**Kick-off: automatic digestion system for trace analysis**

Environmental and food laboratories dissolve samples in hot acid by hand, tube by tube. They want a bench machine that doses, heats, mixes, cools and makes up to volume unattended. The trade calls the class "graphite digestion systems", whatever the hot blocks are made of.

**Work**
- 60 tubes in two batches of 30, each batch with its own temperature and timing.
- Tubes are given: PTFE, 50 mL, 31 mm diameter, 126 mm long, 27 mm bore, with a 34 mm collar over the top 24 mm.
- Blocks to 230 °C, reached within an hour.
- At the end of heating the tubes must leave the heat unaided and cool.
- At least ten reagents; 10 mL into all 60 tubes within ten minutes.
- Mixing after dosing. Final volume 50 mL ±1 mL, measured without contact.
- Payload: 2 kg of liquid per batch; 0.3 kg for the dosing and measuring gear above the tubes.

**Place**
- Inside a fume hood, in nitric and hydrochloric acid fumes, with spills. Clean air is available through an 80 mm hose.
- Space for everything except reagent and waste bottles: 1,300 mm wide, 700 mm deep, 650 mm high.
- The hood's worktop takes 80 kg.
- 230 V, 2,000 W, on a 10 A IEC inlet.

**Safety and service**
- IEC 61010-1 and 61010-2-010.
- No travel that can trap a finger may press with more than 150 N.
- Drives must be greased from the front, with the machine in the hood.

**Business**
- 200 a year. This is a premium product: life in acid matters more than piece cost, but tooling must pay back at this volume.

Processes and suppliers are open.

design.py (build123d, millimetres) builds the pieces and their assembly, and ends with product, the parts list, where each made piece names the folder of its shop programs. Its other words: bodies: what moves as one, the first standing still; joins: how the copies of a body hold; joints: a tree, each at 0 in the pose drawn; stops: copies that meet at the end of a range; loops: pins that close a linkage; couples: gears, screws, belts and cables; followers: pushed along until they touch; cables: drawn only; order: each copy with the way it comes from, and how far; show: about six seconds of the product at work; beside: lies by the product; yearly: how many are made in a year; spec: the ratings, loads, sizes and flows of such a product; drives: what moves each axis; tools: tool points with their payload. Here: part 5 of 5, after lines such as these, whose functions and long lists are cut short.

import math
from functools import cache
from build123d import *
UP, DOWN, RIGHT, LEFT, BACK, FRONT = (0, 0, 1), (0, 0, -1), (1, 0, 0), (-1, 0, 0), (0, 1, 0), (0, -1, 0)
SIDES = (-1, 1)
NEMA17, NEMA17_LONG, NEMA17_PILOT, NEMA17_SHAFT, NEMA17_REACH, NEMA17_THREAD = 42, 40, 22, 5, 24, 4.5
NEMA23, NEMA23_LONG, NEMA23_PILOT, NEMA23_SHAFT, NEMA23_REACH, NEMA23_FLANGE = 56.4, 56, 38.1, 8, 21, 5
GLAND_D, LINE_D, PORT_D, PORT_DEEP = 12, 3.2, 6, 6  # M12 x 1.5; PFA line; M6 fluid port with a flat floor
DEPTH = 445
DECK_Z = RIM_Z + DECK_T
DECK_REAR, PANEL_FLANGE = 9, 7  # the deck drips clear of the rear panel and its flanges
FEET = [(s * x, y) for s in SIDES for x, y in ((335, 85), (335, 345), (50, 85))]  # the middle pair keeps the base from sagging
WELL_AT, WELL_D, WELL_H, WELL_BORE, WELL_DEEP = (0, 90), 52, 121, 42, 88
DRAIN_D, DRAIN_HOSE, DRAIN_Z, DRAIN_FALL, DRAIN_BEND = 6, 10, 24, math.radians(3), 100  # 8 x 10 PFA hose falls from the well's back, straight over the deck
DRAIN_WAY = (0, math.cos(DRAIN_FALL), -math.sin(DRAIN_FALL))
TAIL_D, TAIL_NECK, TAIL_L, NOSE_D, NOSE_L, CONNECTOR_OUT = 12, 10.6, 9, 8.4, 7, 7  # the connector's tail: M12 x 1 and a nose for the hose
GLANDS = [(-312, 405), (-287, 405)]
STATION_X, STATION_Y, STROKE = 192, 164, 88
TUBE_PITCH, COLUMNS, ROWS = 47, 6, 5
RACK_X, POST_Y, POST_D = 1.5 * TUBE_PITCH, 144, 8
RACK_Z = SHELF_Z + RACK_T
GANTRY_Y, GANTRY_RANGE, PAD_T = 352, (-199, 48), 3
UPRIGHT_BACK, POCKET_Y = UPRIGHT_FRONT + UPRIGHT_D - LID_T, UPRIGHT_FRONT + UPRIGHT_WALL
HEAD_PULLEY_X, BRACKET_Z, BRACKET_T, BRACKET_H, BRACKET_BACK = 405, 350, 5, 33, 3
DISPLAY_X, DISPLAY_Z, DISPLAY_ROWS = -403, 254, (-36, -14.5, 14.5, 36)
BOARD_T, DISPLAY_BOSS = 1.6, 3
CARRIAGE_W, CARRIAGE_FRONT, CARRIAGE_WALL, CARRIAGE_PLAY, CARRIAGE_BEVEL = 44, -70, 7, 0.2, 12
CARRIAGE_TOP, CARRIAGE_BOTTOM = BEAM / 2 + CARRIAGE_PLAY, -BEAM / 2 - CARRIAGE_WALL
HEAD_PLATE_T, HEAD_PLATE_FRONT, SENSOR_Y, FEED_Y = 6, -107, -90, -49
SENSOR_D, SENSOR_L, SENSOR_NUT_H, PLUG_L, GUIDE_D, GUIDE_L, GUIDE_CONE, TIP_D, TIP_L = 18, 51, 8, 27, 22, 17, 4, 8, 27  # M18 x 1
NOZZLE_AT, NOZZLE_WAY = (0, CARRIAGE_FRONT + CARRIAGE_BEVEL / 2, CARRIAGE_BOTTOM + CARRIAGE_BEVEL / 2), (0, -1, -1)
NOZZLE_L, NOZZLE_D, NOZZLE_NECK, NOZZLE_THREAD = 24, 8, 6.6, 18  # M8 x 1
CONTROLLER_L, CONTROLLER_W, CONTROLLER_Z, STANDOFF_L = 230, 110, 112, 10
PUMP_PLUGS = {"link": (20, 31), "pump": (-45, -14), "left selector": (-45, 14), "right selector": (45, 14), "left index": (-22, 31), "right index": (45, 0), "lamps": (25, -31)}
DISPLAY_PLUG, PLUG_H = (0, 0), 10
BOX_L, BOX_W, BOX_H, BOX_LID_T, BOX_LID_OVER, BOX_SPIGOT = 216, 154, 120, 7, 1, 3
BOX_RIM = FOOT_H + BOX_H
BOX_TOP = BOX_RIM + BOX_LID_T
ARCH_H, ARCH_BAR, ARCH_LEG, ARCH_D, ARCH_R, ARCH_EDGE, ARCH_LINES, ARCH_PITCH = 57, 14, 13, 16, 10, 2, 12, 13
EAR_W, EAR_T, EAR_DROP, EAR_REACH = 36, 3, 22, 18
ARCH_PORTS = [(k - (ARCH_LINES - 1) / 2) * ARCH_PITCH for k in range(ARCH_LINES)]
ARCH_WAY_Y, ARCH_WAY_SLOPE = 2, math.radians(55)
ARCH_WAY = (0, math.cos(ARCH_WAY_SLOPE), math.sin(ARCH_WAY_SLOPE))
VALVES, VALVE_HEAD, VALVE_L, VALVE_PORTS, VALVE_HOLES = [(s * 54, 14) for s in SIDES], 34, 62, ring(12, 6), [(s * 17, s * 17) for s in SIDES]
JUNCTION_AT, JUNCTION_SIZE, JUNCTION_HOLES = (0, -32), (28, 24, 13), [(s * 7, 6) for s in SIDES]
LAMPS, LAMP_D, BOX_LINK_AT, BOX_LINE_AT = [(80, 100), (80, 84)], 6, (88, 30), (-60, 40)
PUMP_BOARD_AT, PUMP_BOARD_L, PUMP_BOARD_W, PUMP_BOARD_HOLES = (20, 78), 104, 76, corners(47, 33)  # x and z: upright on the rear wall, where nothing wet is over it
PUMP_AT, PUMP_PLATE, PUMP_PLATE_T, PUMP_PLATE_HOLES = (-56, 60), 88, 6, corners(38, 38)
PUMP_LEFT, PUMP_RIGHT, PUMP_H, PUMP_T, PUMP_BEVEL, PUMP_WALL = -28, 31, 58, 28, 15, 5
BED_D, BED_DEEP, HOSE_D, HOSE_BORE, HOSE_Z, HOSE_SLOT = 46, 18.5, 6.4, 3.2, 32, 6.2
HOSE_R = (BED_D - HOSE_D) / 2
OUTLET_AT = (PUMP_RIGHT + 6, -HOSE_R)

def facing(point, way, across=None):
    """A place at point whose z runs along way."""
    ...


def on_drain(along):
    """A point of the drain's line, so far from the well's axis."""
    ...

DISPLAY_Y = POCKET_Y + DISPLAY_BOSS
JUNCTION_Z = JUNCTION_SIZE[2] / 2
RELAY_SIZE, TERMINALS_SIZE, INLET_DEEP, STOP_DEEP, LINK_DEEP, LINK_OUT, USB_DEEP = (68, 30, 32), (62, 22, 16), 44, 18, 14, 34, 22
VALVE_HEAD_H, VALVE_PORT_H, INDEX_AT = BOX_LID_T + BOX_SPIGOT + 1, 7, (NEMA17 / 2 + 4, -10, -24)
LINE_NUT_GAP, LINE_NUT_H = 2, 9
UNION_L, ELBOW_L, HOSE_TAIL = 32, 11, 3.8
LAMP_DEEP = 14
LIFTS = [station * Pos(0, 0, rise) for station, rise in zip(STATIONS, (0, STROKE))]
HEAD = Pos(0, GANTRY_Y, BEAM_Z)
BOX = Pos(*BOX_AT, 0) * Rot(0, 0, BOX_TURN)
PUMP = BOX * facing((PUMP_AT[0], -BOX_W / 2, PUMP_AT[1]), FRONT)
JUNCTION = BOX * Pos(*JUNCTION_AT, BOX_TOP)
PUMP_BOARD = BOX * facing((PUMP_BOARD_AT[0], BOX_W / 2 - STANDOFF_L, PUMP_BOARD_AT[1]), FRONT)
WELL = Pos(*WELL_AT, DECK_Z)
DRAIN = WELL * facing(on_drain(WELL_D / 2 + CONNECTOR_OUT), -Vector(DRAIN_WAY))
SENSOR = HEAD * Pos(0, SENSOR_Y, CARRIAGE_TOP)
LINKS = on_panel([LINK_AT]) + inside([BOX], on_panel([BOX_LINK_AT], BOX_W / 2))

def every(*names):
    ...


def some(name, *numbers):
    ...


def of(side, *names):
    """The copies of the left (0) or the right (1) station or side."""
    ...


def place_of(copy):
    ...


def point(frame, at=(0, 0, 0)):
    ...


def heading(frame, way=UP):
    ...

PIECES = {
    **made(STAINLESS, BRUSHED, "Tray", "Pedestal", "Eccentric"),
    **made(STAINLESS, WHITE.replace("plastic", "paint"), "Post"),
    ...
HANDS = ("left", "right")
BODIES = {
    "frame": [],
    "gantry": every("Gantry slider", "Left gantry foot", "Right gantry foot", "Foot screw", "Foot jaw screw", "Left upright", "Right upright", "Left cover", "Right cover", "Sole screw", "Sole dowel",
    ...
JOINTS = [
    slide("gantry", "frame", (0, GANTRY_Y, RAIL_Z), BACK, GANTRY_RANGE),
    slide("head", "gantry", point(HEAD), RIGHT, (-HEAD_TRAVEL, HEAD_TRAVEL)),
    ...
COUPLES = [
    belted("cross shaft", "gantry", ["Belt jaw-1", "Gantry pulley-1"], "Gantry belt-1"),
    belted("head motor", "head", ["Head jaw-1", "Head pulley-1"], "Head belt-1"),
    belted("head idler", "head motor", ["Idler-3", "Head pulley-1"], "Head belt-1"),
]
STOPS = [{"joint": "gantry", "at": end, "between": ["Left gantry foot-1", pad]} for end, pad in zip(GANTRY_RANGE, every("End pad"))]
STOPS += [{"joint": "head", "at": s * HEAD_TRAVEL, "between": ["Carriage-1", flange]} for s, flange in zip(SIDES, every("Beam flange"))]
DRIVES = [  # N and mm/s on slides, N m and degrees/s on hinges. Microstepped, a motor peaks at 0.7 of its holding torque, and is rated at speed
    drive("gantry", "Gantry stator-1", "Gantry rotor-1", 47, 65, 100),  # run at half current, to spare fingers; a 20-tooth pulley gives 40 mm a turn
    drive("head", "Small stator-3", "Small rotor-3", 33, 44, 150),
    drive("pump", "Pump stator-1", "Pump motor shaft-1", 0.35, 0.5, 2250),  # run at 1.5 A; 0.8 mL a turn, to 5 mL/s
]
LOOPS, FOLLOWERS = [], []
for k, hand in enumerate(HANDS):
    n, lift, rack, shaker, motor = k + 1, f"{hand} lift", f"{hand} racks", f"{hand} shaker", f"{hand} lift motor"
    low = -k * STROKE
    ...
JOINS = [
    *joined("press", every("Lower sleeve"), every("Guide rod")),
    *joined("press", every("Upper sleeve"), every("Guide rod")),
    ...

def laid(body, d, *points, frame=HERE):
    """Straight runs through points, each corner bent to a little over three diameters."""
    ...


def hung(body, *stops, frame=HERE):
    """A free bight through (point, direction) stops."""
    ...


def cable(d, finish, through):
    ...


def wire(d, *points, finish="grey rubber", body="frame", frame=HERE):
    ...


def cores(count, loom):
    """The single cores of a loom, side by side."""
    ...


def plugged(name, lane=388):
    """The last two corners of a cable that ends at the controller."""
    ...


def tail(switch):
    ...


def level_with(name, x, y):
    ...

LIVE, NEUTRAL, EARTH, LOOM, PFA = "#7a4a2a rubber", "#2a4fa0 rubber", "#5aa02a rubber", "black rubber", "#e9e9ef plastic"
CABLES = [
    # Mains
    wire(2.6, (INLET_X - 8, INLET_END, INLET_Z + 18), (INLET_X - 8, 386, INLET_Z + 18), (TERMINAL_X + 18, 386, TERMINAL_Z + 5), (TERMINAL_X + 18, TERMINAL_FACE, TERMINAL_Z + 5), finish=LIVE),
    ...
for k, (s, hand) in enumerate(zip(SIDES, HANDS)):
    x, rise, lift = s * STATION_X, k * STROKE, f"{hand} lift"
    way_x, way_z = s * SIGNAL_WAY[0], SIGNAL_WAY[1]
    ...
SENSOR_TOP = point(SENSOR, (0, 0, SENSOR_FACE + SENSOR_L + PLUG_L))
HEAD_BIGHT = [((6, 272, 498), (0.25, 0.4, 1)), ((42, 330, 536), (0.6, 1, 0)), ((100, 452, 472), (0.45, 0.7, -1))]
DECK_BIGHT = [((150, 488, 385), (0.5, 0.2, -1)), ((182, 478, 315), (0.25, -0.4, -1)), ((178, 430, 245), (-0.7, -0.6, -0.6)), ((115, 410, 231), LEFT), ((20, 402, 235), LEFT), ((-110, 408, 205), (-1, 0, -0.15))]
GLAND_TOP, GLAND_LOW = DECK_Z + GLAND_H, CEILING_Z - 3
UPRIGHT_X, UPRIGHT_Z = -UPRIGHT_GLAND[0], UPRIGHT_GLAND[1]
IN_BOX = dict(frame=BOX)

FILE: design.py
box_plug = lambda name: (PUMP_BOARD_AT[0] + PUMP_PLUGS[name][0], BOX_W / 2 - STANDOFF_L - BOARD_T - PLUG_H, PUMP_BOARD_AT[1] + PUMP_PLUGS[name][1])
BOX_LANE = 42  # between the selectors and the board's plugs
on_box = lambda x, y, z: (PUMP_AT[0] + x, -BOX_W / 2 - z, PUMP_AT[1] + y)
on_index = lambda k, out=0: (VALVES[k][0] + INDEX_AT[0] + out, VALVES[k][1] + INDEX_AT[1], BOX_RIM - BOX_SPIGOT + INDEX_AT[2])
PORT_Z, JUNCTION_LINE_Z = BOX_RIM - BOX_SPIGOT + VALVE_HEAD_H + VALVE_PORT_H, BOX_TOP + JUNCTION_Z
HOSE_START, HOSE_EDGE = [Vector(point(WELL, on_drain(along))) for along in (WELL_D / 2 + CONNECTOR_OUT + TAIL_L + NOSE_L, DEPTH + DECK_REAR - WELL_AT[1])]


def over_the_edge(degrees):
    """Point and direction of the drain hose where it has bent down to that slope."""
    slope = math.radians(degrees)
    return tuple(HOSE_EDGE + DRAIN_BEND * Vector(0, math.sin(slope) - math.sin(DRAIN_FALL), math.cos(slope) - math.cos(DRAIN_FALL))), (0, math.cos(slope), -math.sin(slope))


def to_pump_board(count, d, name, *points, aside=0):
    """A lead in the box; it rises to its plug from the height of its last point, so that no drop runs along it to the board."""
    x, y, z = box_plug(name)
    low = points[-1][2]
    return cores(count, wire(d, *points, (x + aside, BOX_LANE, low), (x, BOX_LANE, z), (x, y, z), **IN_BOX))


CABLES += [
    # The level sensor's cable and the dosing line share one sleeve from the head to the deck
    cable(7, LOOM, hung("head", (SENSOR_TOP, UP), *HEAD_BIGHT) + hung("frame", *DECK_BIGHT, ((-225, 424, 203), (-1, 0, 0.1)), ((-262, 424, 228), (-0.6, 0, 1)), ((-288, 418, 251), (-1, -0.3, 0)), ((*GLANDS[0], GLAND_TOP + 10), DOWN),
                                                                      ((*GLANDS[0], GLAND_LOW), DOWN))),
    *cores(3, wire(3, (*GLANDS[0], GLAND_LOW), (*GLANDS[0], 160), (-280, 384, 146), (-150, 384, 146), level_with("level sensor", -125, 384), *plugged("level sensor", 384), finish=LOOM)),
    cable(LINE_D, PFA, hung("head", (point(HEAD, (0, FEED_Y, CARRIAGE_TOP - PORT_DEEP)), UP), (point(HEAD, (0, FEED_Y, CARRIAGE_TOP + LINE_NUT_H + 3)), UP), ((0, 276, 448), (0, -0.5, 1)), *HEAD_BIGHT)
          + hung("frame", *DECK_BIGHT, ((-190, 450, 200), (-1, 0.8, -0.15)), ((-228, 485, 130), (-0.2, 0.1, -1)), ((-320, 500, 6), (-1, 0, -0.05)), ((-520, 430, 3), (-0.6, -1, 0)))
          + hung("frame", ((BOX_LINE_AT[0], BOX_W / 2 + 25, BOX_LINE_AT[1]), FRONT), **IN_BOX)
          + laid("frame", LINE_D, (BOX_LINE_AT[0], BOX_W / 2 + 5, BOX_LINE_AT[1]), (BOX_LINE_AT[0], 55, BOX_LINE_AT[1]), (on_box(*OUTLET_AT, 0)[0], -10, on_box(*OUTLET_AT, 0)[2]), on_box(*OUTLET_AT, HOSE_Z - ELBOW_L), **IN_BOX)),
    # One cable feeds the left upright: head motor, home switch and display
    cable(6, LOOM, laid("frame", 6, plugged("gantry")[1], plugged("gantry", 394)[0], (-240, 394, 155), (*GLANDS[1], 155), (*GLANDS[1], GLAND_TOP + 8))
          + hung("frame", ((-308, 416, 248), (-1, 0.6, 0)), ((-335, 458, 212), (-0.3, 0.8, -1)), ((-352, 488, 150), (-1, 0, 0)))
          + laid("gantry", 6, (-372, 458, 210), (-385, 420, UPRIGHT_Z), (UPRIGHT_X, 420, UPRIGHT_Z), (UPRIGHT_X, UPRIGHT_BACK - 8, UPRIGHT_Z))),
    *cores(4, wire(3, (UPRIGHT_X, UPRIGHT_BACK - 8, UPRIGHT_Z), (UPRIGHT_X, 358, UPRIGHT_Z), (UPRIGHT_X, 358, BRACKET_Z - NEMA17_LONG), body="gantry")),
    *cores(5, wire(2.5, (UPRIGHT_X, UPRIGHT_BACK - 8, UPRIGHT_Z), (UPRIGHT_X, 364, UPRIGHT_Z), (DISPLAY_X, 354, DISPLAY_Z), (DISPLAY_X, DISPLAY_Y + BOARD_T + PLUG_H, DISPLAY_Z), body="gantry")),
    *cores(3, wire(2, (UPRIGHT_X, UPRIGHT_BACK - 8, UPRIGHT_Z), (UPRIGHT_X, 362, UPRIGHT_Z), (-429, 362, 290), (-429, *tail("Head switch-1")[1:]), tail("Head switch-1"), body="gantry")),
    # The well's drain stays outside the cabinet and falls all the way; it runs on down to the laboratory's waste bottle under the bench, and is drawn to the end of its bend
    cable(DRAIN_HOSE, PFA, hung("frame", (tuple(HOSE_START), DRAIN_WAY), (tuple(HOSE_EDGE), DRAIN_WAY), *map(over_the_edge, (30, 60, 90)))),
    # Reagent box
    cable(6, LOOM, hung("frame", (point(LINKS[0], (0, 0, LINK_OUT)), BACK), ((-190, 540, 12), (-1, 0.1, -0.1)), ((-420, 490, 4), (-1, -0.6, 0)), ((-505, 370, 14), (-0.1, -1, 0.3)), (point(LINKS[1], (0, 0, LINK_OUT)), heading(BOX, FRONT)))),
    *to_pump_board(4, 3, "link", (BOX_LINK_AT[0], BOX_W / 2 - LINK_DEEP, BOX_LINK_AT[1]), (BOX_LINK_AT[0], BOX_LANE, BOX_LINK_AT[1]), aside=-8),
    *to_pump_board(4, 3, "pump", on_box(NEMA23 / 2, 0, 10 - NEMA23_LONG), (-10, on_box(0, 0, 10 - NEMA23_LONG)[1], PUMP_AT[1]), (-10, -5, 30)),
    *to_pump_board(4, 3, "left selector", (VALVES[0][0] + NEMA17 / 2, VALVES[0][1], 76), (-15, VALVES[0][1], 76), (-15, VALVES[0][1], 50), aside=12),
    *to_pump_board(4, 3, "right selector", (VALVES[1][0] + NEMA17 / 2, VALVES[1][1], 76), (92, VALVES[1][1], 76), (92, VALVES[1][1], 50), aside=12),
    *to_pump_board(3, 2, "left index", on_index(0), on_index(0, 27), (*on_index(0, 27)[:2], 60)),
    *to_pump_board(3, 2, "right index", on_index(1), on_index(1, 10), (*on_index(1, 10)[:2], 44)),
    *[core for x, z in LAMPS for core in to_pump_board(2, 2, "lamps", (x, LAMP_DEEP - BOX_W / 2, z), (x, -45, z), (x, -45, 24))],
    cable(LINE_D, PFA, hung("frame", ((0, JUNCTION_AT[1] - JUNCTION_SIZE[1] / 2 - LINE_NUT_H, JUNCTION_LINE_Z), FRONT), ((24, -88, 140), (1, -0.7, -0.35)), ((48, -106, 110), (0, -0.2, -1)),
                            (on_box(PUMP_RIGHT + UNION_L, HOSE_R, HOSE_Z), LEFT), **IN_BOX)),
]
for s, (x, y) in zip(SIDES, VALVES):  # each reagent line runs on unbroken to its bottle; drawn as far as the arch
    end = s * (JUNCTION_SIZE[0] / 2 + LINE_NUT_H)
    CABLES.append(cable(LINE_D, PFA, hung("frame", ((x, y, PORT_Z), UP), ((x - s * 4, y - 15, PORT_Z + 16), (-s * 0.3, -1, 0)), ((x - s * 12, -22, 154), (-s * 0.4, -0.8, -0.8)), ((end, JUNCTION_AT[1] - 1, JUNCTION_LINE_Z), (-s, 0, 0)), **IN_BOX)))
    for start, (u, v) in zip([p for p in ARCH_PORTS if p * s > 0], sorted(VALVE_PORTS)):
        mouth, way = Vector(start, ARCH_WAY_Y, BOX_TOP + EAR_T + ARCH_H - ARCH_BAR), Vector(ARCH_WAY)
        CABLES.append(cable(LINE_D, PFA, hung("frame", (tuple(mouth + 12 * way), tuple(-way)), (tuple(mouth - 2 * way), tuple(-way)), ((x + u, y + v, PORT_Z), (0.01 * (x + u - start), 0.2, -1)), **IN_BOX)))


# ---- Order of assembly
def put(copies, way=UP, travel=220):
    return [{"put": copies, "from": list(way), "travel": travel}]


def one(name, way=UP, travel=220):
    return put([name if name[-1].isdigit() or name[0] == "@" else f"{name}-1"], way, travel)


def driven(copies, travel=60, sign=1):
    """Each goes in along its own axis; those that share a direction share a step."""
    ways = {}
    for copy in copies:
        ways.setdefault(tuple(sign * v + 0 for v in heading(place_of(copy))), []).append(copy)
    return [step for way, these in ways.items() for step in put(these, way, travel)]


def aside(name, steps, way=UP, travel=220):
    return [{"group": name, "steps": steps}] + put([f"@{name}"], way, travel)


def threaded(copies):
    return [{"put": copies, "in_place": "threaded"}]


def pair(first, second, number):
    return [f"{first}-{number}", f"{second}-{number}"]


def bearing(name, number):
    return pair(f"{name} bearing inner", f"{name} bearing outer", number)


ORDER = (one("Base") + put(every("Foot")[:len(FEET)], DOWN, 30) + put(every("Guide rod", "Pedestal")) + driven(every("Pillar screw")) + put(every("Lower sleeve"))
         + put(every("Motor spacer", "Cable clip")) + driven(every("Cable clip screw")))
for k, hand in enumerate(HANDS):
    n = k + 1
    screws = [2 * k + 1, 2 * k + 2]
    ORDER += aside(f"{hand} lift drive", put(of(k, "Lift stator", "Lift rotor")) + put(of(k, "Lift pulley"), DOWN, 40) + driven([f"Pulley set screw-{n + 4}"])
                   + put(of(k, "Motor plate"), DOWN, 40) + driven(of(k, "Lift motor screw"), 80)) + driven(of(k, "Spacer screw"))
    for m in screws:
        ORDER += aside(f"screw drive {m}", put(pair("Lead screw", "Lead nut", m)) + one(f"Screw pulley-{m}", DOWN, 60) + driven([f"Pulley set screw-{m}"], 15) + one(f"Bearing cap-{m}", DOWN, 40)
                       + put(bearing("Fixed", m), DOWN, 40) + one(f"Hatch-{m}", DOWN, 40) + driven(every("Base screw")[4 + 2 * m:6 + 2 * m]) + one(f"Shim-{m}", DOWN, 30) + one(f"Lock nut-{m}", DOWN, 30), DOWN, 190)
        ORDER += threaded([f"Lift belt-{m}"])  # this endless belt lies slack round the hatch while the screw rises through it; then it is hooked under the motor's pulley
    ORDER += driven(of(k, "Hatch screw"))
    ORDER += aside(f"{hand} lift", put(of(k, "Lift frame")) + [step for m in screws for step in put(pair("Shaker rail", "Shaker slider", m))] + driven(of(k, "Shaker rail screw"))
                   + put(pair("Small stator", "Small rotor", n), DOWN) + driven(of(k, "Shaker motor screw")) + put(of(k, "Eccentric")) + driven([f"Hub set screw-{n}"]) + put(bearing("Yoke", n))
                   + driven(of(k, "Shaker switch", "Seat switch", "Seat grommet")))
    ORDER += put(of(k, "Bushing")) + driven(of(k, "Bushing screw", "Nut keeper"), 150)
    ORDER += aside(f"{hand} shaker", put(of(k, "Shaker frame")) + put(of(k, "Post")) + driven(of(k, "Post foot screw"))) + driven(of(k, "Shaker frame screw"), 150) + put(of(k, "Upper sleeve"))
    ORDER += put(of(k, "Tray"), UP, 260) + put(of(k, "Floor felt"), UP, 260) + put(of(k, "Ceramic spacer"), UP, 260)
    ORDER += aside(f"{hand} block", put(of(k, "Backing plate")) + put(of(k, "Thermostat", "Thermal fuse", "Heater probe"), DOWN, 40) + put(of(k, "Heater")) + put(of(k, "Block")) + put(of(k, "Block probe"), DOWN, 80), UP, 260)
    ORDER += put(of(k, "Wave washer")) + driven(of(k, "Block screw"), 220) + put(of(k, "Long felt")) + put(of(k, "Short felt")) + put(of(k, "Top felt"))
    ORDER += aside(f"{hand} side", one(f"{hand.capitalize()} side plate") + put(bearing("Floating", n + 4), (SIDES[k], 0, 0), 30) + driven(of(k, "Idler nut") + every("Gantry switch")[k:]))
ORDER += driven(every("Base screw")[:6])
ORDER += aside("electrics", one("Heat shield") + put(every("Standoff")[:6], FRONT, 30) + driven(every("Shield nut", "Shield unit nut", "Shield grommet"), 20) + driven(every("Lift switch"))
               + one("Controller board", BACK, 40) + driven(every("Board screw")[:6]) + put(every("Stop relay", "Terminal block"), BACK, 50) + driven(every("Shield unit screw")))
ORDER += (driven(every("Shield foot screw")) + put(every("Power supply", "Solid-state relay") + ["Earth lug-1"], BACK, 90) + driven(every("Supply screw", "Relay screw"), 40)
          + one("Earth lock washer", UP, 40) + one("Earth screw", UP, 40))
for k in (0, 1):
    out = (SIDES[k], 0, 0)
    ORDER += one(f"Rail shim-{k + 1}", out, 50) + one(f"Idler spacer-{k + 1}", out, 50) + put(pair("Idler", "Idler race", k + 1), out, 50) + driven([f"Idler screw-{k + 1}"])
ORDER += (one("Top plate") + driven(every("Rod top screw", "Shield top screw", "Top plate screw")) + [step for m in (1, 2, 3, 4) for step in put(bearing("Floating", m), UP, 40)]
          + put(every("Deck dowel"), UP, 40))
ORDER += aside("gantry drive", one("Motor hanger") + put(every("Gantry stator", "Gantry rotor"), LEFT, 60) + driven(every("Hanger motor screw"), 110) + driven(every("Coupling")) + driven(some("Hub set screw", 3, 5)), BACK, 90)
ORDER += (driven(every("Hanger screw")) + driven(every("Half shaft"), 380) + driven(some("Hub set screw", 4, 6)) + driven(every("Gantry pulley"), 30, -1)
          + driven(some("Pulley set screw", 7, 8)))
for k, hand in enumerate(HANDS):
    n, out, name = k + 1, (SIDES[k], 0, 0), hand.capitalize()
    ORDER += put(of(k, "Gantry rail", "Gantry slider"), out, 40) + driven(of(k, "Gantry rail screw"))
    ORDER += aside(f"{hand} foot", one(f"{name} gantry foot") + one(f"Belt jaw-{n}") + driven(of(k, "Foot jaw screw")), out, 50) + driven(of(k, "Foot screw"))
    ORDER += threaded(of(k, "Gantry belt"))  # its ends go into the jaw before the foot goes on; then it is looped over the pulleys and tensioned
    ORDER += aside(f"{hand} housing", one(f"{name} housing") + put(of(k, "End pad"), (-SIDES[k], 0, 0), 40), out, 60) + driven(of(k, "Housing screw"))
ORDER += aside("rear panel", one("Rear panel") + put(every("Mains inlet", "Fan"), FRONT, 60) + one("Air spigot", BACK, 40) + driven(every("Panel screw")[4:] + every("Fan screw")) + driven(every("Fan nut"), 20)
               + put(["USB socket-1", "Link connector-1", "Earth stud-1"], BACK, 60)
               + put(["Link nut-1", "Link nut-3", "Earth lug-2"], FRONT, 60) + one("Earth lock washer-2", FRONT, 30) + one("Earth nut", FRONT, 30), BACK, 80) + driven(every("Panel screw")[:4])
ORDER += aside("deck", one("Deck") + one("Well seal", UP, 20) + aside("well", one("Well") + one("Drain connector", DRAIN_WAY, 30) + one("Drain nut", DRAIN_WAY, 30), UP, 30) + driven(every("Well screw")))
ORDER += (put(every("Post collar", "Deck gland", "Deck seal", "Hose clip")) + put(every("Block cover", "Post washer")) + put(every("Deck washer"), UP, 20) + driven(every("Deck screw", "Hose clip screw"))
          + put(every("Rack bar")) + driven(every("Post top screw")) + put(every("Coding pin")))
# The wrap goes on last, and comes off first; the housings' screws are left a turn loose until it is home
ORDER += aside("wrap", one("Wrap") + one("Stop button", RIGHT, 40) + one("Stop nut", LEFT, 30), FRONT, 470) + driven(every("Wrap screw"))
CLAMP_STEPS = one("Belt anchor") + one("Head jaw", FRONT, 20) + driven(every("Head jaw screw"))
CARRIAGE_STEPS = (one("Carriage") + [{"group": "belt clamp", "steps": CLAMP_STEPS}, {"put": ["@belt clamp"], "path": [[0, -CARRIAGE_WALL - 1, 0], [0, 0, 40]]}]
                  + driven(every("Anchor washer"), 20) + driven(every("Anchor screw"))
                  + one("Nozzle", heading(facing(NOZZLE_AT, NOZZLE_WAY)), 40))
BEAM_STEPS = (one("Beam") + aside("carriage", CARRIAGE_STEPS, RIGHT, 420)
              + driven(every("Beam flange")) + driven(every("Beam screw", "Head switch")) + one("Line nut-4")
              + aside("sensor", one("Head plate") + one("Level sensor") + one("Sensor nut-1") + one("Sensor nut-2", DOWN, 40) + one("Wave guide", DOWN, 40) + one("Sensor plug"))
              + driven(every("Head plate screw")))
BEAM_STEPS += aside("left upright", one("Left upright") + one("Sole dowel-1", DOWN, 20) + one("Display pane", FRONT, 30) + one("Display board", BACK, 70) + driven(every("Board screw")[10:])
                    + aside("head drive", one("Motor bracket") + put(pair("Small stator", "Small rotor", 3), DOWN, 60) + driven(every("Head motor screw")) + one("Head pulley") + driven(["Pulley set screw-9"]), BACK, 70)
                    + driven(of(0, "Bracket screw"), 70), LEFT, 60)
BEAM_STEPS += aside("right upright", one("Right upright") + one("Sole dowel-2", DOWN, 20) + aside("head idler", one("Idler bracket") + one("Idler spacer-3") + put(pair("Idler", "Idler race", 3)) + driven(["Idler screw-3"]), BACK, 70)
                    + driven(of(1, "Bracket screw"), 70), RIGHT, 60)
BEAM_STEPS += driven(every("Flange screw"), 30) + threaded(["Head belt-1"])  # its ends go into the jaw with the carriage, before the pulleys are fitted
BEAM_STEPS += (aside("left cover", one("Left cover") + one("Upright gland", BACK, 30) + one("Gland nut", FRONT, 60), BACK, 70) + one("Right cover", BACK, 70) + driven(every("Cover screw")))
ORDER += aside("gantry", BEAM_STEPS, UP, 300) + driven(every("Sole screw"))
for k, rack in enumerate(every("Rack")):
    handles = [step for m in (2 * k + 1, 2 * k + 2) for step in aside(f"handle {m}", one(f"Handle-{m}") + one(f"Grip-{m}", RIGHT, 120))]
    ORDER += aside(f"rack {k + 1}", one(rack) + put(every("Handle spacer")[4 * k:4 * k + 4]) + handles + driven(every("Handle screw")[4 * k:4 * k + 4]))
ORDER += put(every("Tube"), UP, 300)
OUT = heading(PUMP)
BOX_STEPS = (one("Case") + driven(every("Foot nut", "Case nut"), 15) + put(every("Foot")[len(FEET):], DOWN, 30) + driven(every("Standoff")[6:], 20, -1)
             + [{"put": ["Pump board-1"], "path": [[STANDOFF_L * c for c in heading(PUMP_BOARD)], [0, 0, 130]]}] + driven(every("Board screw")[6:10], 30)
             + driven(every("Lamp", "Line grommet") + ["Link connector-2"]) + driven(every("Lamp nut") + ["Link nut-2"], 20))
PUMP_HEAD_STEPS = (one("Pump head") + put(bearing("Pump", 1), OUT, 30)
                   + aside("hose", one("Pump hose") + put(every("Hose union", "Hose elbow"), heading(PUMP, RIGHT), 40), heading(PUMP, DOWN), 40))
BOX_STEPS += aside("pump", one("Pump plate") + put(every("Pump stator", "Pump motor shaft"), heading(PUMP, DOWN), 50) + one("Pump rotor", OUT, 50) + one("Rotor set screw", heading(PUMP, RIGHT), 60)
                   + put(every("Roller pin"), OUT, 50) + put(every("Roller"), OUT, 50) + one("Pump adapter", OUT, 60) + driven(every("Pump motor screw"))
                   + aside("pump head", PUMP_HEAD_STEPS, OUT, 60) + driven(every("Pump head screw")), OUT, 90) + driven(every("Pump plate screw"))
BOX_STEPS += aside("lid", one("Box lid") + put(every("Selector seal", "Screw seal"), DOWN, 20) + [step for m in (1, 2) for step in put(pair("Selector body", "Selector rotor", m), DOWN, 60)] + driven(every("Selector screw"))
                   + aside("junction", one("Junction") + driven(every("Line nut")[:3])) + driven(every("Junction screw")))
BOX_STEPS += aside("arch", one("Arch") + put(every("Arch ear"), DOWN, 40) + driven(every("Arch screw"))) + driven(every("Ear screw", "Lid screw"), 15)
ORDER += aside("reagent box", BOX_STEPS, LEFT, 100)

OUTER_COLUMN = STATION_X + RACK_X + TUBE_PITCH
over = lambda y: y - GANTRY_Y - SENSOR_Y
SHOW = [
    {"move": {"head": OUTER_COLUMN, "gantry": over(STATION_Y), "left selector": 30, "right selector": 120}, "seconds": 1.2},
    {"move": {"pump": 720}, "seconds": 0.8, "steady": True},
    {"move": {"right shaker": 1080, "left lift": STROKE, "head": 0, "gantry": over(WELL_AT[1])}, "seconds": 1.4},
    {"move": {"right lift": -STROKE, "head": -OUTER_COLUMN, "gantry": over(STATION_Y - 2 * TUBE_PITCH), "left selector": 180, "right selector": 150}, "seconds": 1.4},
    {"move": {"pump": 1440}, "seconds": 0.8, "steady": True},
    {"move": {"left shaker": 1080, "head": 0, "gantry": 0}, "seconds": 1.2},
]

FLOWS = [
    {"of": "dilute acid", "bar": 0, "in": point(JUNCTION, (2 - JUNCTION_SIZE[0] / 2, -1, JUNCTION_Z)), "out": point(JUNCTION, (0, 2 - JUNCTION_SIZE[1] / 2, JUNCTION_Z)), "bore": 1.5},
    {"of": "dilute acid", "bar": 1, "in": point(PUMP, (PUMP_RIGHT + UNION_L - 1, HOSE_R, HOSE_Z)), "out": point(PUMP, (*OUTLET_AT, HOSE_Z - ELBOW_L + 1)), "bore": 1.5},
    {"of": "dilute acid", "bar": 1, "in": point(HEAD, (0, FEED_Y, CARRIAGE_TOP + LINE_NUT_H - 1)), "out": point(HEAD * facing(NOZZLE_AT, NOZZLE_WAY), (0, 0, NOZZLE_L - 1)), "bore": 1.5},
    {"of": "water", "bar": 0, "in": [*WELL_AT, DECK_Z + WELL_H - 5], "out": point(DRAIN, (0, 0, 1 - TAIL_L - NOSE_L)), "bore": 5},
]

product = {
    "name": "Automatic graphite digestion system",
    "yearly": 200,
    "pieces": PIECES,
    "bodies": BODIES,
    "joins": JOINS,
    "joints": JOINTS,
    "stops": STOPS,
    "loops": LOOPS,
    "couples": COUPLES,
    "followers": FOLLOWERS,
    "drives": DRIVES,
    "tools": [{"on": "Wave guide-1", "at": point(SENSOR, (0, 0, -SENSOR_NUT_H - GUIDE_L - TIP_L)), "payload_kg": 0.3},
              *[{"on": of(k, "Rack")[0], "at": point(LIFTS[k], (0, 0, RACK_Z)), "payload_kg": 2} for k in (0, 1)]],
    # Rails
    #   230 V, 10 A: inlet with switch and fuse, terminal block; feeds the 24 V supply and, through the first stop relay, both heaters (3.7 A each), by sheathed 3-core silicone cables.
    #   Earth: from the inlet to its own screw on the base, and to the terminal block; from there to the supply and its 0 V, both heaters and the rear panel's stud. Wrap and frame are bonded by their screws; the frame's anodising and the coating of wrap and rear panel are masked at threads, screw seats and lugs.
    #   24 V, 8.3 A: the supply, by two 1.5 mm2 wires to the controller's "power" terminal; logic, switches, level sensor, fan, relay coils.
    #   24 V for motors, 7 A: from that terminal through the second stop relay and back, by 1.5 mm2 wires; all six drivers, which have heat sinks and the fan's air, and through a 3 A fuse the reagent box.
    #   9 V and 5 V, 0.5 A each: converters on the controller; processor, display and its line buffer. 3.3 V, 0.1 A: the processor's regulator; shift registers and probe converters.
    # Loads, each with its driver or input, and the plug that its cable ends on
    #   gantry motor, set to 1 A: DRV8825, "gantry motor".  Lift motors 2 A: a DRV8825 each, "left lift", "right lift".
    #   shaker motors 1.5 A: a DRV8825 each, "left shaker", "right shaker", with a bight for the lift's stroke.
    #   head motor 1.5 A (DRV8825), head switch and display (two MAX7219): one cable from "gantry", through the deck's gland to the left upright's.
    #   seven more switches: the 74HC165's inputs, a plug each.  Level sensor, 0 to 10 V: analogue input, "level sensor", through the deck's other gland.
    #   two seat switches: each feeds its shaker's switch in series, so that a lift is lowered only while its racks are centred and its frame lies on its nuts.
    #   four Pt100 probes: a MAX31865 and a plug each.  Heaters: a transistor each, "left heater", "right heater", to a solid-state relay; a thermostat and a thermal fuse in each live wire.
    #   fan 0.1 A: a transistor, "fan".  Stop button: in both stop relays' coils; the controller senses the motor rail.
    #   host computer: USB from the rear panel's socket to the processor, or WiFi.
    #   reagent box: 24 V, 2.5 A and a serial line from "reagent box" to "link"; there pump motor 1.5 A and two selectors 1 A: a DRV8825 each, "pump", "left selector",
    #   "right selector"; the selectors' index sensors, 24 V with open collectors: "left index", "right index"; two lamps: "lamps".
    #   Plugs: JST XH with 2 poles for heaters and fan, 3 for switches and index sensors, 4 for motors, 5 (one empty) for "reagent box" and "link", 12 for "gantry";
    #   JST PH with 2 poles for the probes, 3 for "level sensor" and "lamps", 5 for the display. No lead mates with a socket of another pin-out on its board.
    #   No axis has a brake or an encoder; all but the pump home on their switch or index after each start and stop, the selectors before the pump may run.
    "cables": CABLES,
    "order": ORDER,
    "show": SHOW,
    "beside": ["Case-1"],
    "spec": {"grams": 60000,
             "volts": 230, "watts": 2000, "hot": dict.fromkeys(every("Heater", "Heater probe", "Backing plate"), 260) | dict.fromkeys(every("Block"), 230), "flows": FLOWS},
}
